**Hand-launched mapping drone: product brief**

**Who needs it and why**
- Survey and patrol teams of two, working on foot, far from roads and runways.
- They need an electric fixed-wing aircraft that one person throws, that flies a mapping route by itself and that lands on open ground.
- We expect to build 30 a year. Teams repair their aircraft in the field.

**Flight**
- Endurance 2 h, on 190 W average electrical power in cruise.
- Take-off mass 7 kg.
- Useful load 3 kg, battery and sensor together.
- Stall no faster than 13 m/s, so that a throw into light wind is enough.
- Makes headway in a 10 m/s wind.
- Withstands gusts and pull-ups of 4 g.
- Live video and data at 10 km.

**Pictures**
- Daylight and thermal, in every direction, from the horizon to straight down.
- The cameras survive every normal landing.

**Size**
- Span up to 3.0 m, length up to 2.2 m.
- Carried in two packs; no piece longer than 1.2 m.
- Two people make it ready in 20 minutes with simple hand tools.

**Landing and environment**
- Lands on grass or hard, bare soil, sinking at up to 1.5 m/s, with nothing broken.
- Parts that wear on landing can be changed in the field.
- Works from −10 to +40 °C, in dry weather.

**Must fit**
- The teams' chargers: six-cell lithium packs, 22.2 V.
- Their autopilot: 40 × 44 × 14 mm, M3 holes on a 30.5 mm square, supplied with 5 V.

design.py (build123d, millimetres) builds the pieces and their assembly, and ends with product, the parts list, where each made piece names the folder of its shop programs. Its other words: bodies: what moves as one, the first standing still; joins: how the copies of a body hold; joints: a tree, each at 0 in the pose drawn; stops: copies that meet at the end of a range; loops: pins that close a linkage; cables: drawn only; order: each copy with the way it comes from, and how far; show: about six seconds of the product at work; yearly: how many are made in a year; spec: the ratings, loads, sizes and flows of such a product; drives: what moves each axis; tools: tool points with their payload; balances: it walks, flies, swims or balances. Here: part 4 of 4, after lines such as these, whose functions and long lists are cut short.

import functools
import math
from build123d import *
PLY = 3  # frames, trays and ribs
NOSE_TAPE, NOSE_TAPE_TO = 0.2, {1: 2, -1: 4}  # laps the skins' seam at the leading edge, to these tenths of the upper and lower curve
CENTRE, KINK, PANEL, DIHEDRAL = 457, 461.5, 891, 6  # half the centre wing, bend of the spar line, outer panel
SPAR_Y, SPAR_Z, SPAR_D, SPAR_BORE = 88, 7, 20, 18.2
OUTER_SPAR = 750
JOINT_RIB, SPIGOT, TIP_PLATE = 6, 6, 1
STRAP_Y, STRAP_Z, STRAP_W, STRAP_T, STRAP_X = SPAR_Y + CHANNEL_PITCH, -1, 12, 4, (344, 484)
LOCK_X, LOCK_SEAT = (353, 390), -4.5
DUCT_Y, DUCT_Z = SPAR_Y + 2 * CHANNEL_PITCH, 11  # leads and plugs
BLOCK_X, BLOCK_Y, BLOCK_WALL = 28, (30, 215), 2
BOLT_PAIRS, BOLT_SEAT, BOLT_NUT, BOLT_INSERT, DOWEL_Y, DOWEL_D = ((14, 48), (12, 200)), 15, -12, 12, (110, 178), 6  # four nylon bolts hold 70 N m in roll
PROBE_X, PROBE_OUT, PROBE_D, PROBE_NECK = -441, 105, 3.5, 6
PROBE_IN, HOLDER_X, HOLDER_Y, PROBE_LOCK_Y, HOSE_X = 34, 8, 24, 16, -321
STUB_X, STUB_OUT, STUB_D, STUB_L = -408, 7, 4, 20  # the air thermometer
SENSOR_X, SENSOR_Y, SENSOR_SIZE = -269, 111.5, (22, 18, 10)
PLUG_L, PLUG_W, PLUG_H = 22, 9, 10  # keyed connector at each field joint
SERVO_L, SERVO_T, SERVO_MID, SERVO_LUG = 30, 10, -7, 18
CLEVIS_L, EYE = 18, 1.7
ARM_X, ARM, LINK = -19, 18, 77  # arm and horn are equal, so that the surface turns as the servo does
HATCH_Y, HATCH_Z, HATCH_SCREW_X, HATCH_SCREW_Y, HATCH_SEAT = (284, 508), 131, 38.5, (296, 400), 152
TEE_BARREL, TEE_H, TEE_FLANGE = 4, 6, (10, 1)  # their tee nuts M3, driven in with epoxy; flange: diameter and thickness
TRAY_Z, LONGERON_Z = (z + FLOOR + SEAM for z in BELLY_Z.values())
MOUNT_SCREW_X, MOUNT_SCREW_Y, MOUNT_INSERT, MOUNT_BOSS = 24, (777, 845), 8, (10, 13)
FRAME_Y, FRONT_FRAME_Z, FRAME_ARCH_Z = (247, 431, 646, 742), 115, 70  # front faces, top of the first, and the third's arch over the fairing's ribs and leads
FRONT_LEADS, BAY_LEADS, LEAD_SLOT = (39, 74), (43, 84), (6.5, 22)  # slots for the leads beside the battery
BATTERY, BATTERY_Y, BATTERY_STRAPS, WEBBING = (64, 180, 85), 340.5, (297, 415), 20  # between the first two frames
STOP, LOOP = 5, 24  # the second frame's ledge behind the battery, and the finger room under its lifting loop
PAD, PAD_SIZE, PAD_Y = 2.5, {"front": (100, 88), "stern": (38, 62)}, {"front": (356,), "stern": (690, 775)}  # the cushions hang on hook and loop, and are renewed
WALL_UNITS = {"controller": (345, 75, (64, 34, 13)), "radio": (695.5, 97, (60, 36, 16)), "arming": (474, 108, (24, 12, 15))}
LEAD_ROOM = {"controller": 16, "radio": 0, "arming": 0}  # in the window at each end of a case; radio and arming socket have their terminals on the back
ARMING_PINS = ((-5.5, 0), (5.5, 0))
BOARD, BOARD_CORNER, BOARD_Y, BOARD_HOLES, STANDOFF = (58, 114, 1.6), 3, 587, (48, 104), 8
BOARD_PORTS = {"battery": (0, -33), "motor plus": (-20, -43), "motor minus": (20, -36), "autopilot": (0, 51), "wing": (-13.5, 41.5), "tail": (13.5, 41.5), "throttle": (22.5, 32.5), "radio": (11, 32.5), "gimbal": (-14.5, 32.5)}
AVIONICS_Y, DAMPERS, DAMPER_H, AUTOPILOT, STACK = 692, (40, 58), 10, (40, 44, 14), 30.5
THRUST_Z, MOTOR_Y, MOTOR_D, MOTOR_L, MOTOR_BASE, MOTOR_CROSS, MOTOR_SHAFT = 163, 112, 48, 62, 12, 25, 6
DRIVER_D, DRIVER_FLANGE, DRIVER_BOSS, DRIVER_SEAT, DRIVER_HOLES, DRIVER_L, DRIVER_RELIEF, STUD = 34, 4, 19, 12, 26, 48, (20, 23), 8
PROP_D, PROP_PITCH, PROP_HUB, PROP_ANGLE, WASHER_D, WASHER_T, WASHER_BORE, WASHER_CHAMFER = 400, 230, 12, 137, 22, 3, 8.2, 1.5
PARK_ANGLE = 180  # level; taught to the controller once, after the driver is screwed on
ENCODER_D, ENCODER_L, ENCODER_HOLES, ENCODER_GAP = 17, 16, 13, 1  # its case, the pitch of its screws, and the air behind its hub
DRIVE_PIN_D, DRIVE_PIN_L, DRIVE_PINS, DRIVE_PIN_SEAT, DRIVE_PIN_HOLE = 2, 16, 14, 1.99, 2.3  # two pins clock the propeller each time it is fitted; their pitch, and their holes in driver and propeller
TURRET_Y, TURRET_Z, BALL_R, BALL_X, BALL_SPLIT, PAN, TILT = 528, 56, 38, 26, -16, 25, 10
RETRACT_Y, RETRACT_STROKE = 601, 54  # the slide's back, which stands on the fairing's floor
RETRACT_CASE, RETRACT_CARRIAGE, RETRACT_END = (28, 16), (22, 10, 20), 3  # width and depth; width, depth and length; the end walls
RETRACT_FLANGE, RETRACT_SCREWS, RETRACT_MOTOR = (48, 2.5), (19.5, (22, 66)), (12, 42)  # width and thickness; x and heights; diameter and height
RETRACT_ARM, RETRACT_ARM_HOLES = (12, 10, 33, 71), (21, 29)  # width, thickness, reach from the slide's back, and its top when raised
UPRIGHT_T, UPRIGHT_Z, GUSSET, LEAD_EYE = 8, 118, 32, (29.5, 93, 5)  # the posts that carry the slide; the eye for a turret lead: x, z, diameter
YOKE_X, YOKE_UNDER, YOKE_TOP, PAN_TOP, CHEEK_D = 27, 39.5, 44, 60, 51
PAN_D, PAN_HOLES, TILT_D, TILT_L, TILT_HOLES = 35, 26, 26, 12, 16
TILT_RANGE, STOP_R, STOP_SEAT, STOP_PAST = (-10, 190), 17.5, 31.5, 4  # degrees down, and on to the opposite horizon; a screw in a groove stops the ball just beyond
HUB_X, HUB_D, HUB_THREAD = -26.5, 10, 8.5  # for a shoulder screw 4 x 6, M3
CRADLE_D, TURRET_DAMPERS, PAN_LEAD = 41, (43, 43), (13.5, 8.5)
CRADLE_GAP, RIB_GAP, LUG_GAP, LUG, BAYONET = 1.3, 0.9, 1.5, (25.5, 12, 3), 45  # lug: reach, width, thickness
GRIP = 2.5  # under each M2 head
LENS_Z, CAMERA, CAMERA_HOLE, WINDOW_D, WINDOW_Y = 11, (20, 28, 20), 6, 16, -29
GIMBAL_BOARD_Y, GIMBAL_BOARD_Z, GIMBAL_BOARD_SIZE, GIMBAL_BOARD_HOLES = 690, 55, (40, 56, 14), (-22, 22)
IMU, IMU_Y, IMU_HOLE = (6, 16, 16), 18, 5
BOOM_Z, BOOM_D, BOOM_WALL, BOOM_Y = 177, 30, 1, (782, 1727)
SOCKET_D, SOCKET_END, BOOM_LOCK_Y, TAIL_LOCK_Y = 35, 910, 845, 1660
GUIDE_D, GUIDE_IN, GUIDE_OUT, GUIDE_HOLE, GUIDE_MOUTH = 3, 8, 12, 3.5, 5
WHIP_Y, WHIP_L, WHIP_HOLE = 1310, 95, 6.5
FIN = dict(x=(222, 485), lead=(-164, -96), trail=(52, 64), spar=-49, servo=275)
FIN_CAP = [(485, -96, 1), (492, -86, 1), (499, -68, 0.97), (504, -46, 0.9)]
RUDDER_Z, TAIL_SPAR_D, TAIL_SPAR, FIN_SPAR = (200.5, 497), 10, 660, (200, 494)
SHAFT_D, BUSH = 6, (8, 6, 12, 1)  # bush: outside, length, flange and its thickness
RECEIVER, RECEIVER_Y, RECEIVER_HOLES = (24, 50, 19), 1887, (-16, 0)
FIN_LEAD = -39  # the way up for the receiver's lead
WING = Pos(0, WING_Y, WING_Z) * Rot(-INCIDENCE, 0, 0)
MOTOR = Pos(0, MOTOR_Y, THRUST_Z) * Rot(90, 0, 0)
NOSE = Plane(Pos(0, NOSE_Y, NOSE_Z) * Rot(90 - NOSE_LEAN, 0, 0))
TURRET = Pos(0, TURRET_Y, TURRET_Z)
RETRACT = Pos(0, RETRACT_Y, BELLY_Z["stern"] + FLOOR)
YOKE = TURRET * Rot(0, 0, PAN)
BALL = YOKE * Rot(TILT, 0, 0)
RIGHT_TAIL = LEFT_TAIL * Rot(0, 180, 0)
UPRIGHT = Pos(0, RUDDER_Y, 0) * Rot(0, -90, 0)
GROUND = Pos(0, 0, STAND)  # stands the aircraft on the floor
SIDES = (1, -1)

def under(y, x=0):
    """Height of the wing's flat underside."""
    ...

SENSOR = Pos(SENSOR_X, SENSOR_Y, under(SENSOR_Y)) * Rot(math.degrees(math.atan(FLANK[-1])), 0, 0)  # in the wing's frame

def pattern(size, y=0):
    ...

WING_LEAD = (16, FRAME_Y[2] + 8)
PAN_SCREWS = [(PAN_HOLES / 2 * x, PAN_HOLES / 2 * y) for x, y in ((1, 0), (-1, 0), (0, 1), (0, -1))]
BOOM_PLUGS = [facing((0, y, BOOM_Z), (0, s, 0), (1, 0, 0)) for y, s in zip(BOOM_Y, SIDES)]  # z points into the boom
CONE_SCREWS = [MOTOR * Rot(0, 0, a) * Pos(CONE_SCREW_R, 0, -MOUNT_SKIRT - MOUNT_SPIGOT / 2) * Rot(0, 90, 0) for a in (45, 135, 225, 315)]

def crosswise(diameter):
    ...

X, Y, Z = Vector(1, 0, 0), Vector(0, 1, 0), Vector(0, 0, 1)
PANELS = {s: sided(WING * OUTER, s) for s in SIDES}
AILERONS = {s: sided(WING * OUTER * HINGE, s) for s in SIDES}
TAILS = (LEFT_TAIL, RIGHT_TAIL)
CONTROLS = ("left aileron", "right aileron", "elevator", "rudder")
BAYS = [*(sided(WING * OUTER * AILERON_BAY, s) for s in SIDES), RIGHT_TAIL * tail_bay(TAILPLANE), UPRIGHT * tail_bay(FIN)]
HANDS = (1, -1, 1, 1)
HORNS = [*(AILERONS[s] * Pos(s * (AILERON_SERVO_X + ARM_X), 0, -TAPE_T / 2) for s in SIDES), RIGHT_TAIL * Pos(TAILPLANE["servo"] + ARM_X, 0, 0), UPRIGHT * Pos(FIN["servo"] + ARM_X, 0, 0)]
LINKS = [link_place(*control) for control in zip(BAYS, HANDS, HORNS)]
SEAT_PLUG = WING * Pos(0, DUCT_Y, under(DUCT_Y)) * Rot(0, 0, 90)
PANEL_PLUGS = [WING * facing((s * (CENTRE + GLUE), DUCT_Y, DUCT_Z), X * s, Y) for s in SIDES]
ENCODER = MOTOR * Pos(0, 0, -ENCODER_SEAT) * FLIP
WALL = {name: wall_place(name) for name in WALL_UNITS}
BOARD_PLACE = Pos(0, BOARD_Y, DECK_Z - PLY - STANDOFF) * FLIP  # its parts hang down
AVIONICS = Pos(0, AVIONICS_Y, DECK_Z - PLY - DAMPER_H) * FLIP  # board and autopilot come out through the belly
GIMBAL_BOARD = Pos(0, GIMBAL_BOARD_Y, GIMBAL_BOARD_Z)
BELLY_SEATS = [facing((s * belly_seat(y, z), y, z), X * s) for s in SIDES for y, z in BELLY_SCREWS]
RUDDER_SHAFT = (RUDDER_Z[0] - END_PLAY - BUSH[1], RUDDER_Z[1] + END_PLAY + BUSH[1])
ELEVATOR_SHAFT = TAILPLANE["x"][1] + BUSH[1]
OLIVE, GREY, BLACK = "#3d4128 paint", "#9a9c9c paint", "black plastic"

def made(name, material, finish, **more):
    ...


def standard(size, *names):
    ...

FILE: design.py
def unit(name, bought, material, finish, grams, holes=(), d=3, z=(0, 4.5), **more):
    """A bought unit; holes are tapped from z[0] to z[1], in brass inserts where the case is plastic."""
    threads = [{"male": False, "d": d, "pitch": {2: 0.4, 3: 0.5, 4: 0.7}[d], "from": [x, y, z[0]], "to": [x, y, z[1]]} for x, y in holes]
    return {name: {"bought": bought, "material": material, "finish": finish, "grams": grams, **({"threads": threads} if threads else {}), **more}}


def thread(male, d, pitch, start, end):
    return {"male": male, "d": d, "pitch": pitch, "from": list(start), "to": list(end)}


def carbon_tube(name, outside, bore, length):
    return unit(name, f"carbon tube {outside} x {bore}, cut to {length:.0f}", "carbon fibre", "#1c1c1c plastic", round(1.55e-3 * math.pi / 4 * (outside**2 - bore**2) * length, 1))


def copies(name, *numbers):
    return [f"{name}-{n}" for n in numbers]


def some(name, count, group=0):
    """The copies of a name, taken count at a time."""
    return copies(name, *range(group * count + 1, (group + 1) * count + 1))


def point(place, *at):
    return [round(v, 3) for v in (place * Pos(*at)).position]


def standing(place, *at):
    """The same point, when the aircraft stands on the floor."""
    return point(GROUND * place, *at)


def way(place, direction):
    return [round(v, 5) for v in (place * Pos(direction)).position - place.position]


def join(how, these, those):
    listed = lambda names: [names] if isinstance(names, str) else names
    return [[a, b, how] for a in listed(these) for b in listed(those)]


def put(names, direction=None, travel=0, place=Pos()):
    step = {"put": [names] if isinstance(names, str) else names}
    return {**step, "from": way(place, direction), "travel": travel} if direction else step


def group(name, steps, direction=None, travel=0, place=Pos()):
    return [{"group": name, "steps": steps}, put("@" + name, direction, travel, place)]


def polar(diameter):
    return [(diameter / 2 * a, diameter / 2 * b) for a, b in ((1, 0), (0, 1), (-1, 0), (0, -1))]


OUTRUNNER = "brushless outrunner motor 4120, 350 rpm/V, 22.2 V 1100 W, with two ball bearings and a rear shaft end"
ENCODER_KIT = f"absolute magnetic kit encoder {ENCODER_D} x {ENCODER_L}, 5 V 30 mA, sine and cosine, 20000 rpm, 125 C, with magnet hub for a {MOTOR_SHAFT} mm shaft and a screened lead with keyed plug"
SERVO = "thin wing servo 10 x 30 x 35.5, 7.4 V, 1.08 N m, steel gears, magnetic encoder"
PAN_MOTOR = "hollow-shaft brushless gimbal motor 35 x 16, 12 V 6 W, with bearings and magnetic encoder"
TILT_DRIVE = "hollow-shaft brushless gimbal motor 26 x 12, 12 V 4 W, with bearings and magnetic encoder"
RETRACT_UNIT = f"miniature linear slide, stroke {RETRACT_STROKE}, 12 V 4 W, with gearmotor, self-locking lead screw and end switches, rated to hold 120 N, guides for 8 N m"
SLIP_RING = "capsule slip ring 12.4, 12 ways, 2 A"
HAND = {1: "Left", -1: "Right"}

PIECES = {
    **made("Centre upper skin", "ASA", OLIVE), **made("Centre lower skin", "ASA", OLIVE),
    **{k: v for hand in HAND.values() for part in ("upper", "lower") for k, v in made(f"{hand} {part} skin", "ASA", OLIVE).items()},

    **{k: v for name in ("Centre core", "Left core", "Right core", "Centre liner", "Left liner", "Right liner", "Tailplane core", "Tailplane servo core", "Fin core") for k, v in made(name, "foam", "#d8d4c4 plastic").items()},
    **made("Landing cushion", "foam", "#9a9c9c plastic"), **made("Stern cushion", "foam", "#9a9c9c plastic"), **made("Socket collar", "foam", "#55585a plastic"),
    **{k: v for name in ("Joint rib", "Tip rib", "Aileron spar", "Aileron rib", "Front frame", "Battery frame", "Middle frame", "Rear frame", "Longerons", "Battery tray", "Deck", "Avionics tray")
       for k, v in made(name, "plywood", "plywood").items()},
    **{k: v for name in ("Wing block", "Left lock block", "Right lock block", "Sensor box", "Servo frame", "Hatch sill", "Nose ring", "Controller frame", "Radio frame", "Arming frame",
                         "Chin strap", "Stern strap", "Turret cradle", "Boom frame", "Boom front end", "Boom rear end", "Boom spacer", "Aileron horn") for k, v in made(name, "PA12", "#2b2b2b plastic").items()},
    **{k: v for name in ("Probe holder", "Sensor lid", "Tailplane tip", "Left elevator", "Right elevator") for k, v in made(name, "PA12", OLIVE).items()},
    **{k: v for name in ("Battery hatch", "Belly fairing", "Wing saddle", "Boom mount", "Nose cone", "Tail saddle", "Tail cone", "Fin cap", "Rudder", "Yoke", "Ball housing",
                         "Turret base", "Radio guard") for k, v in made(name, "PA12", GREY).items()},
    **made("Ball cover", "aluminium 6061-T6", "#9a9c9c anodised aluminium", threads=[thread(False, 3, 0.5, (HUB_X, 0, 0), (HUB_X + HUB_THREAD, 0, 0))]),
    **{k: v for name in ("Tailplane skin A", "Tailplane skin B", "Tailplane servo skin", "Servo cover") for k, v in made(name, "ASA", OLIVE).items()},
    **{k: v for name in ("Left pod shell", "Right pod shell", "Fin skin", "Fin servo skin", "Tip plate") for k, v in made(name, "ASA", GREY).items()},
    **made("Left root rib", "ASA", OLIVE), **made("Right root rib", "ASA", OLIVE), **made("Aileron", "ASA", OLIVE),
    **made("Hinge tape", "PET", "#3d4128 plastic", flexible=True), **made("Joiner", "aluminium 6061-T6", "aluminium"), **made("Boom", "aluminium 6061-T6", GREY), **made("Power board", "FR4", "green"),
    **made("Lock strap", "aluminium 6061-T6", "aluminium", threads=[thread(False, 4, 0.7, (x, 0, 0), (x, 0, STRAP_T)) for x in LOCK_X]),
    **made("Motor mount", "aluminium 6061-T6", "black anodised aluminium"), **made("Propeller washer", "aluminium 6061-T6", "black anodised aluminium"),
    **made("Propeller driver", "aluminium 7075-T6", "black anodised aluminium", threads=[thread(True, 8, 1.25, (0, 0, DRIVER_RELIEF[1]), (0, 0, DRIVER_L))]),
    **carbon_tube("Centre spar", SPAR_D, SPAR_BORE, 2 * CENTRE), **carbon_tube("Outer spar", SPAR_D, SPAR_BORE, OUTER_SPAR), **carbon_tube("Tailplane spar", TAIL_SPAR_D, 8, TAIL_SPAR),
    **carbon_tube("Fin spar", TAIL_SPAR_D, 8, FIN_SPAR[1] - FIN_SPAR[0]), **carbon_tube("Elevator shaft", SHAFT_D, 4, 2 * ELEVATOR_SHAFT), **carbon_tube("Rudder shaft", SHAFT_D, 4, RUDDER_SHAFT[1] - RUDDER_SHAFT[0]),
    **unit("Motor base", OUTRUNNER, "steel", "black anodised aluminium", 185, polar(MOTOR_CROSS), 4, (0, 7)),
    **unit("Motor bell", OUTRUNNER, "aluminium", "#b8902c paint", 105, polar(DRIVER_HOLES), 3, (MOTOR_L, MOTOR_L - 6)),
    **unit("Motor encoder", ENCODER_KIT, "aluminium", "black anodised aluminium", 7), **unit("Encoder hub", ENCODER_KIT, "aluminium", "aluminium", 1.4),
    **unit("Propeller", f"two-blade carbon propeller 400 x 230, hub drilled for two pins {DRIVE_PINS} apart", "carbon fibre", "#3a3a3a plastic", 42),
    **unit("Servo case", SERVO, "aluminium", "black anodised aluminium", 24), **unit("Servo arm", SERVO, "aluminium", "black anodised aluminium", 2),
    **unit("Clevis", "clevis M2, for a 1.6 pin", "steel", "steel", 1.3, threads=[thread(False, 2, 0.4, (0, CLEVIS_L, 0), (0, 9.5, 0))]),
    **unit("Pan stator", PAN_MOTOR, "steel", "black anodised aluminium", 30, PAN_SCREWS, 2, (PAN_TOP - YOKE_TOP, PAN_TOP - YOKE_TOP - 4.2)),
    **unit("Pan rotor", PAN_MOTOR, "steel", "black anodised aluminium", 26, crosswise(PAN_HOLES), 2, (0, 4.2)),
    **unit("Tilt stator", TILT_DRIVE, "steel", "black anodised aluminium", 16, crosswise(TILT_HOLES), 2, (TILT_L, TILT_L - 4.2)),
    **unit("Tilt rotor", TILT_DRIVE, "steel", "black anodised aluminium", 14, crosswise(TILT_HOLES), 2, (0, 4.2)),
    **unit("Retract case", RETRACT_UNIT, "aluminium", "aluminium", 66),
    **unit("Retract arm", RETRACT_UNIT, "aluminium", "aluminium", 16, [(0, -at) for at in RETRACT_ARM_HOLES], 3, (RETRACT_ARM[3], RETRACT_ARM[3] - RETRACT_ARM[1])),
    **unit("Slip ring case", SLIP_RING, "ABS", BLACK, 7), **unit("Slip ring rotor", SLIP_RING, "ABS", BLACK, 1),
    **{k: v for name, bought, grams in (("Day camera", "colour camera module with lens, 12 V 2 W", 24), ("Thermal camera", "uncooled thermal camera core 640 x 512 with lens, 12 V 1.5 W", 26))
       for k, v in unit(name, bought, "aluminium", "black anodised aluminium", grams, threads=[thread(False, 2, 0.4, (-CAMERA[0] / 2, s * CAMERA_HOLE, 0), (4.2 - CAMERA[0] / 2, s * CAMERA_HOLE, 0)) for s in SIDES]).items()},
    **unit("Day window", "glass window 16 x 1.5", "glass", "clear", 0.8), **unit("Thermal window", "germanium window 16 x 1.5", "glass", "#30303a plastic", 1.6),
    **unit("Battery", "lithium-ion battery pack 6S4P of 21700 cells, 22.2 V 20 Ah 444 Wh, with protection board, fuse and thermistor", "lithium cells", "#20304a plastic", 2100),
    **unit("Battery strap", "hook-and-loop cinch strap 20 x 450, with ring", "fabric", "black fabric", 10, flexible=True),
    **{k: v for name, grams in (("front", 8.5), ("stern", 2.3))
       for k, v in unit(f"{name.title()} cushion pad", "self-adhesive hook-and-loop tape {}, both halves, cut to {}".format(*PAD_SIZE[name]), "fabric", "black fabric", grams).items()},
    **{k: v for name in ("Centre", *HAND.values()) for k, v in unit(f"{name} nose tape", f"self-adhesive polyurethane leading-edge tape 25 x {NOSE_TAPE}", "TPU", "#3d4128 plastic", 6, flexible=True).items()},
    **unit("Lifting loop", "polyester webbing 20 x 1.2, cut to 260", "fabric", "#b02018 fabric", 5, flexible=True),
    **unit("Speed controller", "brushless speed controller 22.2 V 80 A, with brake, encoder input and propeller parking, in a flanged case with heat sink", "aluminium", "black anodised aluminium", 92),
    **unit("Radio", "data and video radio 12 V 8 W, in a flanged case with heat sink and rear sockets", "aluminium", "aluminium", 85),
    **unit("Autopilot", "autopilot with gyros, accelerometers and barometer, 5 V 2.5 W", "aluminium", "#303848 paint", 42, pattern((STACK, STACK))),
    **unit("Gimbal controller", "two-axis brushless gimbal controller with video encoder, geotagging recorder and retract output, 12 V 3 W, 1.5 A a motor", "aluminium", "black anodised aluminium", 38),
    **unit("Camera gyro", "gyro and accelerometer module with camera interface, 12 V 0.3 W", "aluminium", "black anodised aluminium", 4, [(0, s * IMU_HOLE) for s in SIDES], 2),
    **unit("Airspeed sensor", "differential pressure sensor module, 5 V", "ABS", BLACK, 6, [(0, 0)], z=(0, 5)), **unit("Air thermometer", "air temperature sensor 4 x 20", "stainless steel", "#2b2b2b paint", 1),
    **unit("Satellite receiver", "satellite receiver with antenna and compass, 5 V", "ABS", BLACK, 22),
    **unit("Airspeed probe", "pitot-static tube 3.5 x 140", "aluminium", "#2b2b2b paint", 5), **unit("Whip antenna", "whip antenna 50 ohm, for a 6.5 hole", "ABS", BLACK, 9),
    **unit("Plug", "keyed plug, 12 ways 5 A, with a coaxial contact", "PA6", BLACK, 3), **unit("Socket", "keyed socket, 12 ways 5 A, with a coaxial contact", "PA6", BLACK, 3),
    **unit("Arming socket", "flanged panel socket 90 A, anti-spark, with rear terminals", "PA6", BLACK, 11), **unit("Arming plug", "arming switch link plug 90 A", "PA6", "#b02018 plastic", 9),
    **{k: v for name in ("Damper", "Turret damper") for k, v in unit(name, "soft silicone buffer 8 x 10, 1 N/mm, M3 female both ends", "silicone", "black rubber", 1.5,
                                                                     threads=[thread(False, 3, 0.5, (0, 0, a), (0, 0, b)) for a, b in ((0, 4), (DAMPER_H, DAMPER_H - 4))]).items()},
    **unit("Tilt pin", "shoulder screw 4 x 6, M3, 12.9", "alloy steel 12.9", "blackened steel", 1.7, threads=[thread(True, 3, 0.5, (0, 0, -1.5), (0, 0, -7))]),
    **unit("Standoff", f"brass pillar M3 x {STANDOFF}, tapped through", "brass", "brass", 1.3, [(0, 0)], 3, (0, STANDOFF)),
    **unit("Tee nut", f"tee nut M3 x {TEE_H}, four prongs, steel", "mild steel", "zinc steel", 0.9, [(0, 0)], 3, (TEE_FLANGE[1] - TEE_H, TEE_FLANGE[1])),
    **unit("Bush", "flanged plain bush 6 x 8 x 6, flange 12, plastic", "acetal (POM)", BLACK, 0.3),
    **unit("Wing bolt", "nylon cap screw M6 x 40", "PA6", BLACK, 1.7, threads=[thread(True, 6, 1, (0, 0, 0), (0, 0, -40))]),
    **standard("ISO4762 M2x6", "Pan stator screw", "Pan rotor screw", "Tilt stator screw", "Tilt rotor screw", "Ball screw", "Camera screw"),
    **standard("ISO4762 M2x16", "Gimbal controller screw"), **standard("ISO4762 M2x20", "Receiver screw", "Encoder screw"),
    **standard("ISO4762 M2x8", "Slip ring screw", "Tilt stop screw"), **standard("ISO4762 M3x8", "Driver screw"), **standard("ISO4762 M4x12", "Motor screw"), **standard("ISO7380 M4x40", "Boom lock screw"),
    **standard("ISO7380 M3x6", "Wall screw", "Sensor screw", "Cradle screw", "Retract screw", "Board screw", "Standoff screw", "Tray screw", "Damper screw", "Autopilot screw", "Belly screw"),
    **standard("ISO4026 M3x6", "Probe screw"), **standard("ISO7380 M3x8", "Cone screw", "Radio screw", "Floor screw"), **standard("ISO7380 M3x10", "Arm screw", "Base screw"), **standard("ISO4762 M3x25", "Hatch screw"), **standard("ISO7380 M4x8", "Panel lock screw"),
    **standard("TAPPING 2.2x6.5", "Servo screw", "Cover screw", "Lid screw"), **standard("ISO7040 M8", "Propeller nut"), **standard(f"ROD M2x{LINK - 22}", "Push rod"), **standard("ISO4032 M2", "Rod nut"),
    **standard("INSERT M2x4", "Ball insert", "Receiver insert", "Tilt stop insert", "Gimbal controller insert"), **standard("INSERT M3x4", "Hatch insert", "Belly insert", "Wall insert", "Probe insert", "Retract insert"),
    **standard("ISO7380 M4x16", "Mount screw"), **standard(f"INSERT M4x{MOUNT_INSERT}", "Mount insert"), **standard("INSERT M4x6", "Boom lock insert"), **standard(f"INSERT M6x{BOLT_INSERT}", "Wing bolt insert"),
    **standard("ISO2338 1.6x5", "Clevis pin"), **standard(f"ISO2338 {GUIDE_D}x{GUIDE_IN + GUIDE_OUT}", "Guide pin"), **standard("ISO2338 5x40", "Incidence pin"), **standard("ISO2338 6x20", "Wing dowel"),
    **standard(f"ISO2338 {DRIVE_PIN_D}x{DRIVE_PIN_L}", "Drive pin"), **standard("BEARING 684", "Bearing inner ring", "Bearing outer ring"),
}

CENTRE_SKINS = ["Centre lower skin-1", "Centre upper skin-1"]
POD_SHELLS = ["Left pod shell-1", "Right pod shell-1"]
TAIL_SKINS = [["Tailplane skin A-1", "Tailplane skin B-1"], ["Tailplane skin A-2", "Tailplane servo skin-1"], ["Fin skin-1", "Fin servo skin-1"]]
TAIL_CORES = ["Tailplane core-1", "Tailplane servo core-1", "Fin core-1"]
WALL_FRAMES, BOOM_ENDS = ["Controller frame-1", "Radio frame-1", "Arming frame-1"], ["Boom front end-1", "Boom rear end-1"]
SERVO_SKINS = ["Left lower skin-1", "Right lower skin-1", "Tailplane servo skin-1", "Fin servo skin-1"]
SURFACES = [*([f"Aileron-{k + 1}", f"Aileron horn-{k + 1}", *some("Aileron rib", 3, k)] for k in (0, 1)), ["Right elevator-1", "Left elevator-1", "Elevator shaft-1"], ["Rudder-1", "Rudder shaft-1"]]
TRAVEL = [[-15, 20], [-15, 20], [-25, 25], [-25, 25]]

BODIES = {
    "airframe": [],
    "propeller": ["Motor bell-1", "Encoder hub-1", "Propeller driver-1", *some("Drive pin", 2), *some("Driver screw", 4), "Propeller-1", "Propeller washer-1", "Propeller nut-1"],
    "turret mount": ["Retract arm-1", "Turret base-1", *some("Arm screw", 2), *some("Base screw", 4), *some("Turret damper", 4), *some("Cradle screw", 4), "Turret cradle-1", "Pan stator-1", *some("Pan stator screw", 2),
                     "Slip ring case-1", *some("Slip ring screw", 2)],
    "yoke": ["Yoke-1", "Pan rotor-1", "Slip ring rotor-1", *some("Pan rotor screw", 4), "Tilt stator-1", *some("Tilt stator screw", 4), "Bearing outer ring-1", "Tilt stop insert-1", "Tilt stop screw-1"],
    "camera": ["Ball housing-1", "Ball cover-1", "Tilt rotor-1", *some("Tilt rotor screw", 4), "Tilt pin-1", "Bearing inner ring-1", *some("Ball insert", 3), *some("Ball screw", 3), "Day camera-1", "Thermal camera-1",
               "Camera gyro-1", *some("Camera screw", 6), "Day window-1", "Thermal window-1"],
}
JOINTS = [
    {"name": "propeller", "type": "hinge", "on": "airframe", "moves": "propeller", "at": standing(MOTOR, 0, 0, MOTOR_L / 2), "axis": [0, -1, 0]},
    {"name": "retract", "type": "slide", "on": "airframe", "moves": "turret mount", "at": standing(RETRACT, 0, -RETRACT_CASE[1] / 2, RETRACT_ARM[3]), "axis": [0, 0, -1], "range": [0, RETRACT_STROKE], "lifted": True},  # in flight only
    {"name": "pan", "type": "hinge", "on": "turret mount", "moves": "yoke", "at": standing(TURRET, 0, 0, PAN_TOP - 8), "axis": way(TURRET, Z)},
    {"name": "tilt", "type": "hinge", "on": "yoke", "moves": "camera", "at": standing(TURRET, 0, 0, 0), "axis": way(YOKE, X), "range": [angle - TILT for angle in TILT_RANGE]},
]
DRIVES = [
    {"joint": "propeller", "by": ["Motor base-1", "Motor bell-1"], "rated": 1.0, "peak": 1.2, "speed": 42000},  # 44 A at the peak; at rest on a full pack, 25.2 V, the propeller takes 42 A and 1.14 N m, and gives some 45 N
    {"joint": "retract", "by": ["Retract case-1", "Retract arm-1"], "rated": 12, "peak": 40, "speed": 25, "brake": True},  # N and mm/s; its screw holds the turret without power
    {"joint": "pan", "by": ["Pan stator-1", "Pan rotor-1"], "rated": 0.05, "peak": 0.1, "speed": 120},
    {"joint": "tilt", "by": ["Tilt stator-1", "Tilt rotor-1"], "rated": 0.03, "peak": 0.06, "speed": 120},
]
LOOPS, JOINS = [], []
for k, name in enumerate(CONTROLS):
    axis, n = way(BAYS[k], X), k + 1
    BODIES |= {name: SURFACES[k], f"{name} arm": [f"Servo arm-{n}"], f"{name} link": [f"Push rod-{n}", *some("Rod nut", 2, k), *some("Clevis", 2, k), *some("Clevis pin", 2, k)]}
    JOINTS += [
        {"name": name, "type": "hinge", "on": "airframe", "moves": name, "at": standing(HORNS[k], 0, 0, 0), "axis": axis, "range": TRAVEL[k], **({"flexes": f"Hinge tape-{n}"} if k < 2 else {})},
        {"name": f"{name} arm", "type": "hinge", "on": "airframe", "moves": f"{name} arm", "at": standing(BAYS[k], HANDS[k] * ARM_X, 0, 0), "axis": axis},
        {"name": f"{name} link", "type": "hinge", "on": f"{name} arm", "moves": f"{name} link", "at": standing(LINKS[k], 0, 0, 0), "axis": axis},
    ]
    LOOPS.append({"between": [f"{name} link", name], "at": standing(LINKS[k], 0, LINK, 0), "axis": axis})
    DRIVES.append({"joint": name, "by": [f"Servo case-{n}", f"Servo arm-{n}"], "rated": 0.36, "peak": 1.08, "speed": 545})
    JOINS += join("glue", f"Servo frame-{n}", SERVO_SKINS[k])
    JOINS += [[a, b, "press"] for a, b in zip(some("Clevis pin", 2, k), some("Clevis", 2, k))]  # m6 pins, drawn without their oversize

# Plugs are bonded while mated, and joiners, pins, straps and dowels with the wing rigged, so that they find their places again.
# Screws in metal threads get thread locker, except those of hatch, wing and boom, which are undone in the field and checked before each flight.
JOINS += join("glue", ["Centre core-1", *some("Joint rib", 2), "Wing block-1"], [*CENTRE_SKINS, "Centre spar-1"]) + join("glue", *CENTRE_SKINS) + join("glue", "Centre core-1", [*some("Joint rib", 2), "Wing block-1"])
JOINS += join("glue", "Centre liner-1", ["Centre core-1", CENTRE_SKINS[0]]) + join("glue", "Centre nose tape-1", CENTRE_SKINS)
JOINS += join("glue", ["Probe holder-1", "Sensor box-1"], CENTRE_SKINS) + join("glue", "Air thermometer-1", "Probe holder-1") + join("glue", "Plug-1", "Wing block-1")
for n, hand in enumerate(HAND.values(), 1):
    skins, core, root = [f"{hand} lower skin-1", f"{hand} upper skin-1"], f"{hand} core-1", f"{hand} root rib-1"
    JOINS += join("glue", f"{hand} lock block-1", [CENTRE_SKINS[0], f"Joint rib-{n}"]) + join("glue", f"Socket-{n + 1}", f"Joint rib-{n}")
    JOINS += join("glue", [core, root, f"Tip rib-{n}", f"Aileron spar-{n}"], skins) + join("glue", *skins) + join("glue", [core, f"Joiner-{n}"], f"Outer spar-{n}") + join("glue", f"Tip plate-{n}", f"Tip rib-{n}")
    JOINS += join("glue", core, [root, f"Tip rib-{n}", f"Aileron spar-{n}"]) + join("glue", f"{hand} liner-1", [core, skins[0]]) + join("glue", f"{hand} nose tape-1", skins)
    JOINS += join("glue", root, [f"Lock strap-{n}", f"Incidence pin-{n}", f"Plug-{n + 1}"]) + join("glue", f"Aileron-{n}", [*SURFACES[n - 1][1:], f"Hinge tape-{n}"]) + join("glue", f"Hinge tape-{n}", skins[0])
JOINS += join("glue", ["Nose ring-1", "Chin strap-1", "Stern strap-1", "Front frame-1", "Battery frame-1", "Middle frame-1", "Rear frame-1", "Longerons-1", "Battery tray-1", "Hatch sill-1", "Deck-1", "Boom frame-1"], POD_SHELLS)
JOINS += join("glue", *POD_SHELLS) + join("glue", WALL_FRAMES, POD_SHELLS[0]) + join("glue", "Battery tray-1", ["Front frame-1", "Battery frame-1", "Front cushion pad-1"])
JOINS += join("glue", "Longerons-1", ["Battery frame-1", "Middle frame-1", "Rear frame-1", "Stern cushion pad-2"]) + join("glue", "Hatch sill-1", ["Battery frame-1", "Deck-1"]) + join("glue", some("Tee nut", 2), "Longerons-1")
JOINS += join("glue", "Deck-1", ["Middle frame-1", "Rear frame-1", "Wing saddle-1", "Boom mount-1"]) + join("glue", "Wing saddle-1", ["Boom mount-1", "Socket-1", *some("Wing dowel", 2)])
JOINS += join("glue", "Boom frame-1", ["Deck-1", "Rear frame-1"]) + join("press", some("Mount insert", 4), "Boom mount-1")
JOINS += join("glue", "Landing cushion-1", "Front cushion pad-1") + join("glue", "Stern cushion-1", some("Stern cushion pad", 2)) + join("glue", "Stern cushion pad-1", "Belly fairing-1")
JOINS += join("glue", "Nose cone-1", "Nose ring-1") + join("glue", "Lifting loop-1", "Battery-1")
JOINS += join("glue", "Encoder hub-1", "Motor bell-1")  # retaining compound for 150 C
JOINS += join("press", some("Drive pin", 2), "Propeller driver-1")  # flush with its back; bell and washer shut them in
for k, holder in enumerate(("Boom mount-1", "Tail saddle-1")):
    JOINS += join("glue", holder, [f"Socket collar-{k + 1}", *some("Guide pin", 2, k)]) + join("glue", f"Socket-{k + 4}", f"Socket collar-{k + 1}") + join("glue", BOOM_ENDS[k], ["Boom-1", f"Plug-{k + 4}"])
JOINS += join("press", "Arming plug-1", "Arming socket-1")  # held by the spring of its contacts, and pulled by hand
JOINS += join("tie", some("Battery strap", 2), "Battery-1") + join("glue", some("Battery strap", 2), "Battery tray-1")
# The inserts are knurled and melted in
JOINS += join("press", some("Hatch insert", 4), "Hatch sill-1") + join("press", [*some("Belly insert", 4), *some("Retract insert", 4), *some("Gimbal controller insert", 2)], "Belly fairing-1")
JOINS += join("press", some("Wing bolt insert", 4), "Wing saddle-1")
JOINS += join("press", "Boom lock insert-1", "Boom mount-1") + join("press", "Boom lock insert-2", "Tail saddle-1") + join("press", some("Ball insert", 3), "Ball housing-1")
JOINS += join("press", some("Receiver insert", 2), "Fin cap-1") + join("press", "Tilt stop insert-1", "Yoke-1") + join("press", "Probe insert-1", "Probe holder-1")
JOINS += [pair for k, frame in enumerate(WALL_FRAMES) for pair in join("press", some("Wall insert", 2, k), frame)]
# The tilt pin's h8 shoulder slides in its bearing; the slip ring's shaft lies loose in the yoke, which drives it by its flat.
JOINS += join("glue", "Bearing outer ring-1", "Yoke-1") + join("glue", ["Day window-1", "Thermal window-1"], "Ball housing-1")
JOINS += join("glue", "Boom-1", [*some("Boom spacer", 2), "Whip antenna-1"]) + join("glue", "Tail saddle-1", ["Tail cone-1", "Tailplane spar-1", "Fin spar-1"])
for skins, spar, core, tip in zip(TAIL_SKINS, ("Tailplane spar-1", "Tailplane spar-1", "Fin spar-1"), TAIL_CORES, (*some("Tailplane tip", 2), "Fin cap-1")):
    JOINS += join("glue", skins, ["Tail saddle-1", core, tip]) + join("glue", *skins) + join("glue", spar, [core, tip])
# A bush is sold oversize and closes in its reamed seat; the control surface traps its flange. It is drawn at the seat's size
JOINS += [[bush, seat, "press"] for bush, seat in zip(some("Bush", 6), ("Tail saddle-1", "Tail saddle-1", *some("Tailplane tip", 2), "Tail cone-1", "Fin cap-1"))]
JOINS += join("glue", "Elevator shaft-1", SURFACES[2][:2]) + join("glue", *SURFACES[3])


def servo_steps(k):
    bay, n = BAYS[k], k + 1
    return [put([f"Servo case-{n}", f"Servo arm-{n}"], -Z, 30, bay), put(some("Servo screw", 2, k), -Z, 20, bay), put(f"Servo cover-{n}", -Z, 30, bay), put(some("Cover screw", 4, k), -Z, 15, bay)]


def link_steps(k):
    link = LINKS[k]
    ends = [put(copy, end, 15, link) for name in ("Rod nut", "Clevis") for copy, end in zip(some(name, 2, k), (-Y, Y))]
    return [*group(f"{CONTROLS[k]} link", [put(f"Push rod-{k + 1}"), *ends], -Z, 20, link), put(some("Clevis pin", 2, k), X * HANDS[k], 8, link)]


def panel_steps(k):
    s, n = SIDES[k], k + 1
    hand, panel, out = HAND[s], PANELS[s], X * s
    aileron = [put(f"Aileron-{n}"), *(put(rib, out * end, travel, AILERONS[s]) for rib, end, travel in zip(some("Aileron rib", 3, k), (-1, -1, 1), (50, 10, 10)))]
    return [put(f"{hand} core-1"), put(f"Outer spar-{n}", -Z, 30, panel), put(f"Joiner-{n}", -out, 140, panel), put(f"{hand} root rib-1", -out, 170),
            put([f"Lock strap-{n}", f"Incidence pin-{n}", f"Plug-{n + 1}"], -out, 40), put(f"Tip rib-{n}", out, 10, panel), put(f"Aileron spar-{n}", Y, 20, AILERONS[s]), put(f"{hand} liner-1", -Z, 20, panel),
            *group(f"{hand.lower()} bay", [put(f"{hand} lower skin-1"), put(f"Servo frame-{n}", Z, 20, panel)], -Z, 50, panel), put(f"{hand} upper skin-1", Z, 50, panel), put(f"Tip plate-{n}", out, 10, panel),
            put(f"{hand} nose tape-1", -Y, 20, panel), put(f"Hinge tape-{n}", -Z, 10, AILERONS[s]), *group(f"{hand.lower()} aileron", aileron, Z, 30, AILERONS[s]), put(f"Aileron horn-{n}", -Z, 10, AILERONS[s]), *servo_steps(k), *link_steps(k)]


def radial_steps(names, places, travel):
    return [put(name, Z, travel, place) for name, place in zip(names, places)]


def socket_steps(k):
    return [*group(f"boom socket {k + 1}", [put(f"Socket-{k + 4}"), put(f"Socket collar-{k + 1}", -Z, 10, BOOM_PLUGS[k])], Z, 145, BOOM_PLUGS[k]), put(some("Guide pin", 2, k), Z, 140, BOOM_PLUGS[k])]


CENTRE_STEPS = [
    put("Centre core-1"), *group("centre spar", [put("Centre spar-1"), put("Wing block-1", X, 500), put("Plug-1", -Z, 20, WING)], -Z, 50, WING),
    *(step for k, (s, hand) in enumerate(HAND.items()) for step in (put(f"Joint rib-{k + 1}", X * s, 15), put(f"{hand} lock block-1", -Z, 25, WING), put(f"Socket-{k + 2}", X * s, 15))),
    put("Centre liner-1", -Z, 20, WING), put(CENTRE_SKINS[0], -Z, 50, WING),
    *group("probe holder", [put("Probe holder-1"), put("Probe insert-1", -X, 10), put("Air thermometer-1", -Y, 20, WING)], Z, 40, WING), put("Sensor box-1", Z, 50, WING), put(CENTRE_SKINS[1], Z, 50, WING),
    put("Centre nose tape-1", -Y, 65, WING), put("Airspeed probe-1", -Y, 85, WING), put("Probe screw-1", -X, 20),
    put("Airspeed sensor-1", Z, 50, WING), put("Sensor screw-1", -Z, 10, WING * SENSOR), put("Sensor lid-1", Z, 10, WING), put(some("Lid screw", 2), Z, 10, WING),
]
DECK_STEPS = [
    put("Deck-1"), put(some("Damper", 4), -Z, 10), put(some("Damper screw", 4), Z, 10), put(some("Standoff", 4), -Z, 10), put(some("Standoff screw", 4), Z, 10),
    *group("avionics", [put("Avionics tray-1"), put("Autopilot-1", -Z, 10), put(some("Autopilot screw", 4), Z, 10)], -Z, 20), put(some("Tray screw", 4), -Z, 10),
    put("Power board-1", -Z, 10), put(some("Board screw", 4), -Z, 10),
    *group("boom mount", [put("Boom mount-1"), *socket_steps(0), put("Boom lock insert-1", X, 15), put(some("Mount insert", 4), -Z, 15)], Z, 20), put("Boom frame-1", -Z, 20), put(some("Mount screw", 4), -Z, 45),
]
FRAME_STEPS = [
    put("Longerons-1"), put(some("Tee nut", 2), Z, 10), put(["Middle frame-1", "Rear frame-1"], Z, 15), put("Battery frame-1", -Y, 10), put("Battery tray-1", -Z, 10), put("Front frame-1", Z, 10),
    *group("sill", [put("Hatch sill-1"), put(some("Hatch insert", 4), Z, 10)], Z, 20), *group("deck", DECK_STEPS, Z, 50),
]
BALL_STEPS = [
    put("Ball housing-1"), put(some("Ball insert", 3), -X, 10, BALL), put(["Day window-1", "Thermal window-1"], -Y, 15, BALL), put(["Tilt stator-1", "Tilt rotor-1"], X, 20, BALL), put(some("Tilt rotor screw", 4), -X, 40, BALL),
    *group("cameras", [put("Ball cover-1"), put(["Day camera-1", "Thermal camera-1", "Camera gyro-1"], X, 20, BALL), put(some("Camera screw", 6), -X, 25, BALL)], -X, 40, BALL), put(some("Ball screw", 3), -X, 20, BALL),
]
TURRET_STEPS = [
    put("Turret cradle-1"), put(some("Turret damper", 4), Z, 15), put(some("Cradle screw", 4), -Z, 10), put(["Pan stator-1", "Pan rotor-1"], -Z, 20), put(some("Pan stator screw", 2), Z, 10),
    *group("yoke", [put("Yoke-1"), put("Tilt stop insert-1", X, 10, YOKE), put(["Bearing inner ring-1", "Bearing outer ring-1"], -X, 15, YOKE)], -Z, 10), put(some("Pan rotor screw", 4), -Z, 10),
    put(["Slip ring case-1", "Slip ring rotor-1"], Z, 30), put(some("Slip ring screw", 2), Z, 12),
    *group("ball", BALL_STEPS, -Z, 80), put(some("Tilt stator screw", 4), X, 15, YOKE), put("Tilt pin-1", -X, 25, YOKE), put("Tilt stop screw-1", X, 15, YOKE),
    {**put("Turret base-1", Z, 25), "turn": {"at": standing(TURRET, 0, 0, 0), "axis": [0, 0, 1], "angle": BAYONET}}, put(some("Base screw", 4), Z, 10),
]
BELLY_STEPS = [
    put("Belly fairing-1"), *radial_steps(some("Belly insert", 4), BELLY_SEATS, 10), put(some("Retract insert", 4), -Y, 10), put(some("Gimbal controller insert", 2), Z, 10),
    put(["Retract case-1", "Retract arm-1"], Z, 80), put(some("Retract screw", 4), -Y, 10), put("Gimbal controller-1", Z, 30), put(some("Gimbal controller screw", 2), Z, 20),
    *group("turret", TURRET_STEPS, Z, 120), put(some("Arm screw", 2), Z, 20),
]
TAIL_STEPS = [
    put("Tail saddle-1"), put("Boom lock insert-2", Z, 15), *socket_steps(1), *group("tail cone", [put("Tail cone-1"), put("Bush-5", Z, 10)], Y, 30), put("Tailplane spar-1", X, 360),
    *(step for k, tail in enumerate(TAILS) for step in (put(f"Bush-{k + 1}", X, 10, tail), put(TAIL_CORES[k], Z, 20, tail), put(TAIL_SKINS[k][0], Z, 12, tail))),
    put("Tailplane skin B-1", -Z, 12), *group("elevator bay", [put(SERVO_SKINS[2]), put("Servo frame-3", -Z, 15)], Z, 20), put("Elevator shaft-1", X, 350),
    *(step for k, tail in enumerate(TAILS) for step in (put(SURFACES[2][1 - k], X, 320, tail), *group(f"tailplane tip {k + 1}", [put(f"Tailplane tip-{k + 1}"), put(f"Bush-{k + 3}", -X, 10, tail)], X, 30, tail))),
    put("Fin spar-1", Z, 40), put("Fin core-1", Z, 20, UPRIGHT), put("Fin skin-1", Z, 12, UPRIGHT), *group("rudder bay", [put(SERVO_SKINS[3]), put("Servo frame-4", Z, 15, UPRIGHT)], -Z, 14, UPRIGHT),
    *group("rudder", [put("Rudder-1"), put("Rudder shaft-1", Z, 320)], Z, 320),
    *group("fin cap", [put("Fin cap-1"), put("Bush-6", -Z, 10), put(some("Receiver insert", 2), Z, 10), put("Satellite receiver-1", Z, 10), put(some("Receiver screw", 2), Z, 25)], Z, 30),
    *servo_steps(2), *link_steps(2), *servo_steps(3), *link_steps(3),
]
ORDER = [
    put(POD_SHELLS[0]), *(step for k, (name, place) in enumerate(WALL.items()) for step in group(f"{name} frame", [put(WALL_FRAMES[k]), put(some("Wall insert", 2, k), Z, 10, place)], -Z, 15, place)),
    put(["Nose ring-1", "Chin strap-1", "Stern strap-1"], -X, 80), *group("frames", FRAME_STEPS, -X, 120), put(POD_SHELLS[1], -X, 80),
    put("Speed controller-1", Z, 25, WALL["controller"]), put(some("Wall screw", 2), Z, 10, WALL["controller"]), put("Arming socket-1", Z, 25, WALL["arming"]), put(some("Wall screw", 2, 1), Z, 10, WALL["arming"]),
    put("Radio-1", Z, 25, WALL["radio"]), put("Radio guard-1", Z, 15, WALL["radio"]), put(some("Radio screw", 2), Z, 15, WALL["radio"]),
    *group("saddle", [put("Wing saddle-1"), put([*some("Wing bolt insert", 4), *some("Wing dowel", 2), "Socket-1"], Z, 25, WING)], Z, 60),
    put("Nose cone-1", Z, 30, NOSE.location),
    *group("motor", [put("Motor mount-1"), put(["Motor base-1", "Motor bell-1"], -Y, 10), put(some("Motor screw", 4), Y, 30),
                     put(["Motor encoder-1", "Encoder hub-1"], Y, 30), put(some("Encoder screw", 2), Y, 30)], -Y, 30), *radial_steps(some("Cone screw", 4), CONE_SCREWS, 12),
    *group("belly", BELLY_STEPS, -Z, 130), *radial_steps(some("Belly screw", 4), BELLY_SEATS, 10), put(some("Floor screw", 2), -Z, 12),
    put(["Front cushion pad-1", *some("Stern cushion pad", 2)], -Z, 20), put(["Landing cushion-1", "Stern cushion-1"], -Z, 40),
    *group("boom", [put("Boom-1"), put("Whip antenna-1", -Z, 10), put("Boom spacer-1", -Y, 80), put("Boom spacer-2", Y, 80),
                    *(put(name, -Z, 20, BOOM_PLUGS[k]) for k in (0, 1) for name in (BOOM_ENDS[k], f"Plug-{k + 4}"))], Y, 145), put("Boom lock screw-1", -X, 50),
    *group("tail", TAIL_STEPS, Y, 130), put("Boom lock screw-2", -Z, 50),
    *group("centre wing", CENTRE_STEPS, Z, 40, WING), put(some("Wing bolt", 4), Z, 50, WING),
    *(step for k, s in enumerate(SIDES) for step in (*group(f"{HAND[s].lower()} panel", panel_steps(k), X * s, 150), put(some("Panel lock screw", 2, k), -Z, 15, WING))),
    *group("driver", [put("Propeller driver-1"), put(some("Drive pin", 2), Y, 20)], -Y, 15),
    put(some("Driver screw", 4), -Y, 15), put("Propeller-1", -Y, 50), put("Propeller washer-1", -Y, 40), put("Propeller nut-1", -Y, 30),
    {"group": "battery", "steps": [put("Battery-1"), put("Lifting loop-1", Z, 90)]}, {"put": ["@battery"], "path": [[0, 0, STOP + 1], [0, HATCH_Y[0] - FRAME_Y[0] - PLY, 0], [0, 0, 160]]},
    {"put": some("Battery strap", 2), "in_place": "tied"}, put("Battery hatch-1", Z, 70), put(some("Hatch screw", 4), Z, 40), put("Arming plug-1", Z, 20, WALL["arming"]),
]


def port(name, height=7):
    return point(BOARD_PLACE, *BOARD_PORTS[name], BOARD[2] + height)


def lead(d, colour, *points, body="airframe"):
    """A cable through these points; one that lies on another body is given as (body, point)."""
    points = [p if isinstance(p[0], str) else (body, p) for p in points]
    ahead = [(Vector(b[1]) - Vector(a[1])).normalized() for a, b in zip(points, points[1:])]
    ways = [(a + b).normalized() for a, b in zip([ahead[0], *ahead], [*ahead, ahead[-1]])]
    return {"d": d, "finish": f"{colour} rubber", "through": [[on, [round(v, 2) for v in standing(Pos(), *at)], [round(v, 3) for v in along]] for (on, at), along in zip(points, ways)]}


def on(place, *points):
    return [point(place, *at) for at in points]


def terminal(end, across):
    """Where a lead leaves the front (-1) or rear (1) end of the speed controller, and a point straight beyond."""
    return on(WALL["controller"], *((end * (WALL_UNITS["controller"][2][0] / 2 + out), across, -8.5) for out in (0, LEAD_ROOM["controller"])))


def behind(name, along, across=0):
    """The same on the back of the radio or the arming socket."""
    return on(WALL[name], *((along, across, -WALL_UNITS[name][2][2] - out) for out in (0, 8)))

def to_aileron(k):
    s = SIDES[k]
    return [*on(PANEL_PLUGS[k], (0, 0, PLUG_H), (0, 0, 22)), point(PANELS[s], s * 90, DUCT_Y, 3), *on(BAYS[k], (-s * 40, -47, 1), (-s * 29, -38, 1), (-s * 27, -25, 0), (-s * SERVO_L / 2, -16, 0))]


def beside_battery(dz, across):
    """From the battery frame's slot to the speed controller."""
    return [(BAY_LEADS[0], FRAME_Y[1] + 1.5, BAY_LEADS[1] + dz), *terminal(1, across)[::-1]]


def to_turret(s, *rest):
    """From the gimbal controller, under the middle frame and through an eye to the turret's rim, and on to these points of the turret. It bows as the retract passes."""
    (x, z, _), back = LEAD_EYE, RETRACT_Y + UPRIGHT_T
    fixed = [*on(GIMBAL_BOARD, *((s * 15, -GIMBAL_BOARD_SIZE[1] / 2 - out, 9) for out in (0, 2))), (s * 22, 647, 65.5), (s * x, 633, 74), (s * x, back + 11, z - 5), (s * x, back - 1.5, z)]
    return [*fixed, *(("turret mount", at) for at in on(TURRET, (s * 25, 35, 70), (s * 23, 29, 70.5), *rest))]


def down_the_yoke(y, out):
    floor = YOKE_UNDER + 0.7 + out
    return on(YOKE, (0.6 + out, 0.8 * y, YOKE_TOP - 1.5), (3.2 + out, y, floor), (7, y, floor), (23, y, floor), (YOKE_X + 0.8 + out, y, YOKE_UNDER - 1), (YOKE_X + 2 + out, y, 32))


BATTERY_BACK = BATTERY_Y + BATTERY[1] / 2
TAIL_SOCKET = (0, BOOM_Y[1] + PLUG_H, BOOM_Z)
UP_THE_BOOM = lambda x: [(x, 735, 118), (x, 750, 126), (x, 757, 148), (x, 757.5, 164), (x, 761, 173.5), (x, 769, BOOM_Z), (x, BOOM_Y[0] - PLUG_H, BOOM_Z)]
CORES = [0.7 * (k - 2.5) for k in range(6)]
HOSE_WAY = lambda dy, dx: [(-425, 43 + dy, 1), (-405, 43 + dy, 1), (HOSE_X - 22, 43 + dy, -1.5), (HOSE_X + dx, 62, -5), (HOSE_X + dx, SPAR_Y, -5.8), (HOSE_X + dx + 3, SENSOR_Y - dy - 8, -4), (HOSE_X + 22, SENSOR_Y - dy, 0)]

# Supply rails
#   22.2 V, 48 A   battery (fused in its pack) -> power board J1 -> shunts -> J2 -> arming link -> speed controller -> three phases, 44 A. 6 mm2 leads, with ring lugs on J2 and J3.
#                  Pulling the arming link stops the propeller and leaves the rest powered. When the throttle is closed in flight, the controller brakes it, turns the blades level and holds them there.
#   5 V, 30 mA     speed controller's encoder socket -> motor encoder, by a screened lead of four cores (5 V, ground, sine, cosine) beside the phase leads.
#   7.4 V, 5 A     power board U2 -> J5 wing harness (two aileron servos). A servo takes 2.5 A at stall, through a 3 A contact of its own.
#   7.4 V, 5 A     power board U5 -> J6 tail harness (elevator and rudder servos), likewise.
#   12 V, 1 A      power board A1 -> J8 radio, and nothing else.
#   12 V, 2 A      power board U3 -> fast fuse F2, 2 A -> J9 gimbal controller -> retract, pan motor, and through the slip ring tilt motor, gyro and cameras.
#   5 V, 2 A       power board U1 -> J4 autopilot; through the limiter U7, 0.3 A -> airspeed sensor and air thermometer on the wing harness; through U8, likewise -> receiver and compass on the tail harness.
#                  A short in the turret or a harness so leaves radio and autopilot their rails.
# Signals: the autopilot's five pulse outputs, its bus and its serial lines cross the power board from J4 to J5 ... J9 (J7: throttle); it reads
# the motor's current and the battery's voltage there. The gimbal controller records both video streams and sends one to the radio.
# The slip ring's twelve cores: three phases and three encoder lines to the tilt motor; 12 V, ground, the gyro's two bus lines and two video lines to the ball.
# The other leads under 4.5 across hold several cores. The two clear ones are the probe's air hoses.
# The gimbal controller's leads to board and radio lie in loops, so that the belly comes 130 down before they are unplugged.
# The leads of speed controller, arming socket and radio lie in loops too, in the nose, ahead of the turret and in the stern: each unit comes 50 out of the wall and is connected there, the controller by bullet plugs and the encoder's keyed plug.
# The plugs at board, battery, controller and modules are not drawn
CABLES = [
    *(lead(4.5, colour, (x, BATTERY_BACK, 110), (x, 444, 110), (x, 460, 117), (x, 471, 128), (x, 486, 134), (x, 510, 134), (x, BOARD_Y - BOARD[1] / 2, 134)) for x, colour in ((5.5, "red"), (-5.5, "black"))),
    lead(4.5, "red", port("motor plus", 5), (18.5, 527.5, 129.5), (10, 514.5, 127.5), (-7.5, 503.5, 127.5), (-13.5, 490.5, 125.5), (-9.5, 479.5, 117), (6, 476.5, 106), *behind("arming", ARMING_PINS[1][0])[::-1]),
    lead(4.5, "red", *behind("arming", ARMING_PINS[0][0]), (0, 468.5, 107.5), (-9.5, 468.5, 101.5), (-13.5, 469, 91.5), (-9.5, 469, 81), (1.5, 469, 75.5), (29, 469, 81), (41.5, 456, 85), *beside_battery(1, 6)),
    lead(4.5, "black", port("motor minus", 5), (-20, 535, 132), (-22, 512, 129.5), (-26, 492, 125), (-30, 479, 105), (-28, 476, 86), (-14, 475, 72), (10, 475, 69), (30, 471, 71), (41, 455, 76), *beside_battery(-6, -3)),
    lead(2, "grey", port("throttle"), (-21.5, 618.5, 123), (-15, 615, 117), (4, 613, 116), (27, 615, 117), (38, 605, 117), (40, 585, 118), (37, 528, 125.5), (35, 475, 119), (37, 453, 110), (42.5, 444, 95), *beside_battery(7, 13)),
    *(lead(4.5, colour, *terminal(-1, dz), (FRONT_LEADS[0] + 1, 266, FRONT_LEADS[1] + dz), (FRONT_LEADS[0], FRAME_Y[0] + 1.5, FRONT_LEADS[1] + dz), (34, 236, 71 + dz), (16, 229, 64 + dz), (-8 + dz / 2, 228, 66 + dz), (-22 - x, 231, 86 + dz / 4),
           (-16 - x, 236, 112), (-3 - x, 230, 137), (-x, 216, 151), (-x, 196, 158), (0.8 * a, 150, THRUST_Z + 0.8 * b), (a, 124, THRUST_Z + b), (a, MOTOR_Y, THRUST_Z + b))
      for x, dz, (a, b), colour in zip((5.5, 0, -5.5), (-6, 0, 6), (crosswise(MOTOR_CROSS)[k] for k in (3, 1, 0)), ("red", "yellow", "black"))),
    lead(2, "grey", *terminal(-1, 12), (FRONT_LEADS[0] + 1, 266, FRONT_LEADS[1] + 10), (FRONT_LEADS[0], FRAME_Y[0] + 1.5, FRONT_LEADS[1] + 9.5), (34, 238, 82), (17, 234, 75), (-6, 234, 72), (-23, 237, 87),
         (-17, 241, 113), (-3, 234, 142), (0, 218, 156), (0, 196, THRUST_Z), *on(ENCODER, (0, 0, ENCODER_L + 10), (0, 0, ENCODER_L))),
    lead(3.5, "grey", port("autopilot"), (0, 640, 122), (0, 650, 117), (0, 661, 122), point(AVIONICS, 0, -AUTOPILOT[1] / 2, PLY + AUTOPILOT[2] / 2)),
    lead(4, "black", port("wing"), (13.5, 628.5, 123), (14, 632, 114), (15, 641, 110.5), (15.5, 650, 114), (16, 653.5, 123), (WING_LEAD[0], WING_LEAD[1] - 0.5, 140), (15.5, WING_LEAD[1], 153), (8, 664, 167), (1, 676, 177), point(SEAT_PLUG, 0, 0, -PLUG_H)),
    lead(4, "black", port("tail"), (-13.5, 630, 122), (-12, 644, 113), (-7, 705, 113), *UP_THE_BOOM(-3)),
    lead(2.5, "brown", *behind("radio", 22, 8), (6, 718, 102), (-16, 719, 100), (-26, 724, 100), (-28, 734, 102), (-18, 741, 105), (-3, 744, 111), (3, 752, 124), (3, 756, 136), *UP_THE_BOOM(3)[2:]),
    lead(3, "grey", port("radio"), (-11, 620, 121), (-13, 627, 108), (-21, 645, 102), (-27, 664, 103), (-18, 678, 104), (0, 677, 103), *behind("radio", -20, 8)[::-1]),
    lead(3, "grey", port("gimbal"), (14.5, 620, 119), (12, 627, 103), (4, 642, 94), (-14, 664, 92), (-28, 692, 92), (-25, 724, 90), (-4, 736, 87), (14, 724, 85), (12, 704, 84), (2, 693, 85), (-8, 688, 81),
         *on(GIMBAL_BOARD, *((-12, -3, GIMBAL_BOARD_SIZE[2] + out) for out in (3, 0)))),
    lead(2, "brown", *on(GIMBAL_BOARD, *((8, 14, GIMBAL_BOARD_SIZE[2] + out) for out in (0, 3))), (6, 705, 79), (-2.5, 708.5, 83), (-22, 711, 78), (-34, 694, 77), (-28, 668, 77), (-6, 657, 77), (14, 661, 79), (16, 676, 83), (-4, 680, 87),
         (-16, 692, 89), (-6, 702, 91), (8, 697, 90), *behind("radio", 0, -8)[::-1]),
    lead(2.5, "black", point(RETRACT, 0, RETRACT_MOTOR[0] + 2, 7), (0, 630, 55), (0, 648, 59), point(GIMBAL_BOARD, 0, -GIMBAL_BOARD_SIZE[1] / 2, 5)),
    lead(2.5, "black", *to_turret(1, (18, 20, 71.5), (14.5, 11.5, 68), (*PAN_LEAD, PAN_TOP + 1), (*PAN_LEAD, PAN_TOP))),
    lead(2.5, "black", *to_turret(-1, (-13, 15, 72.5), (-4, 4.5, 71.5), (0, 0, PAN_TOP + GRIP + 2))),
    *(lead(0.6, "black", *down_the_yoke(y, 0), *on(YOKE, (YOKE_X + 2.2, y, 13), (YOKE_X, y, 10)), body="yoke") for y in CORES),
    *(lead(0.6, "grey", *down_the_yoke(y, 0.9), *on(YOKE, (YOKE_X + 3.2, y, 4), (YOKE_X, y, 0)),
           *(("camera", at) for at in on(BALL, (21, 0.7 * y, -0.7 * y), (14.5, 0, -y), (11.3, 3, -y), (11.3, 13, -y), (9, IMU_Y - 1, -y), (IMU[2] - CAMERA[0] / 2, IMU_Y, -y))), body="yoke") for y in CORES),  # untwisted when the ball looks straight down
    *(lead(1.2, "grey", *on(BALL, (x, IMU_Y + 1, s * IMU[1] / 2), (x, IMU_Y + 0.5, s * 12), (x, CAMERA[1] / 2, s * 15.5)), body="camera") for s in SIDES for x in (-4, 0)),
    *(lead(3, "black", *on(WING, (0, DUCT_Y + 4, under(DUCT_Y) + PLUG_H), (s * 3, DUCT_Y + 4, 9), (s * 14, DUCT_Y + 3, DUCT_Z + 2), (s * 225, DUCT_Y, DUCT_Z)), point(PANEL_PLUGS[k], 0, 0, -PLUG_H)) for k, s in enumerate(SIDES)),
    *(lead(3, "black", *to_aileron(k)) for k in (0, 1)),
    lead(2, "grey", *on(WING, (0, DUCT_Y - 5, under(DUCT_Y) + PLUG_H), (-3, DUCT_Y - 7, 9), (-14, SENSOR_Y + 5, 13.5), (-BLOCK_X, SENSOR_Y + 2, 13.5), (-115, SENSOR_Y, 6), (-235, SENSOR_Y, 0)), point(WING * SENSOR, SENSOR_SIZE[0] / 2, 0, 8)),
    *(lead(3, "clear", *on(WING, (PROBE_X + 0.8 * s, PROBE_IN, 0), (PROBE_X + 1.5 + 1.5 * s, 39 - s, 0), (PROBE_X + 8, 44 - 3 * s, 0.5), *HOSE_WAY(-3.5 * s, -4 * s)), point(WING * SENSOR, -SENSOR_SIZE[0] / 2, 3.5 * s, 8)) for s in SIDES),
    lead(1.5, "grey", *on(WING, (STUB_X, STUB_L - STUB_OUT, 0), (STUB_X, 28, 3), (STUB_X + 3, 38, 6), (STUB_X + 14, 43, 6), *HOSE_WAY(0, 0)[2:]), point(WING * SENSOR, -SENSOR_SIZE[0] / 2, 0, 8)),
    lead(4, "black", (-3, BOOM_Y[0] + PLUG_H, BOOM_Z), (-3, BOOM_LOCK_Y - 12, BOOM_Z + 8.5), (-3, BOOM_LOCK_Y + 30, BOOM_Z + 8.5), (-5, WHIP_Y, BOOM_Z + 4),
         (-8.5, TAIL_LOCK_Y - 30, BOOM_Z), (-8.5, TAIL_LOCK_Y + 12, BOOM_Z), (-3, BOOM_Y[1] - PLUG_H, BOOM_Z)),
    lead(2.5, "brown", (3, BOOM_Y[0] + PLUG_H, BOOM_Z), (3, BOOM_LOCK_Y - 12, BOOM_Z + 8.5), (3, BOOM_LOCK_Y + 30, BOOM_Z + 8.5), (3, WHIP_Y - 30, BOOM_Z), (1, WHIP_Y - 6, BOOM_Z - 2), (0, WHIP_Y, BOOM_Z - BOOM_D / 2 + 6)),
    lead(2.5, "black", (-4, *TAIL_SOCKET[1:]), (-4, 1744, 178), (-3, 1752, 187), (-2, 1751, 200), *on(RIGHT_TAIL, (6, -56, 2.5), (14, -84, 2), (26, -92, 0)), point(BAYS[2], -SERVO_L / 2, -16, 0)),
    lead(2.5, "black", (4, *TAIL_SOCKET[1:]), (3, 1790, BOOM_Z + 2), (2, 1812, 190), (2, 1817, 215), (2, 1817, 240), point(BAYS[3], -SERVO_L / 2, -16, 0)),
    lead(2.5, "grey", TAIL_SOCKET, (0, 1830, BOOM_Z + 1), (0, 1856, 178), *on(UPRIGHT, (186, FIN_LEAD - 1, 0), (195, FIN_LEAD, 0), (FIN["x"][0] + SPIGOT, FIN_LEAD, 0), (260, FIN_LEAD, 0), (455, FIN_LEAD, 0), (478, FIN_LEAD + 2, 0)),
         (0, RECEIVER_Y - 8, FIN_CAP[-1][0] - 8), (0, RECEIVER_Y - 8, FIN_CAP[-1][0])),
]

product = {
    "name": "Hand-launched fixed-wing mapping drone",
    "yearly": 30,
    "balances": True,  # it flies; on the ground it lies on its cushions and one wing tip
    "pieces": PIECES,
    "bodies": BODIES,
    "joins": JOINS,
    "joints": JOINTS,
    "stops": [{"joint": "retract", "at": at, "between": ["Retract arm-1", "Retract case-1"]} for at in (0, RETRACT_STROKE)],
    "loops": LOOPS,
    "drives": DRIVES,
    "tools": [{"on": "Battery tray-1", "at": standing(Pos(), 0, BATTERY_Y, TRAY_Z + PLY), "payload_kg": 3},
              {"on": "Day camera-1", "at": standing(BALL, 0, 0, -LENS_Z), "payload_kg": 0}],
    "cables": CABLES,
    "order": ORDER,
    "show": [
        {"move": {"propeller": 720, "left aileron": 20, "right aileron": -15, "rudder": 25, "retract": RETRACT_STROKE}, "seconds": 2.2, "steady": True},
        {"move": {"propeller": 1260, "left aileron": -15, "right aileron": 20, "rudder": -25, "pan": 180, "tilt": 90 - TILT}, "seconds": 1.5, "steady": True},
        {"move": {"propeller": 1800, "left aileron": 0, "right aileron": 0, "rudder": 0, "elevator": 25, "pan": 360, "tilt": -TILT}, "seconds": 1.5, "steady": True},
        {"move": {"propeller": 2520 + PARK_ANGLE - PROP_ANGLE, "elevator": -25, "tilt": 0, "retract": 0}, "seconds": 2.2, "steady": True},
    ],
    "spec": {"grams": 7000, "size": [2700, 1960, None], "volts": 22.2, "watts": 190, "run_hours": 2},
}
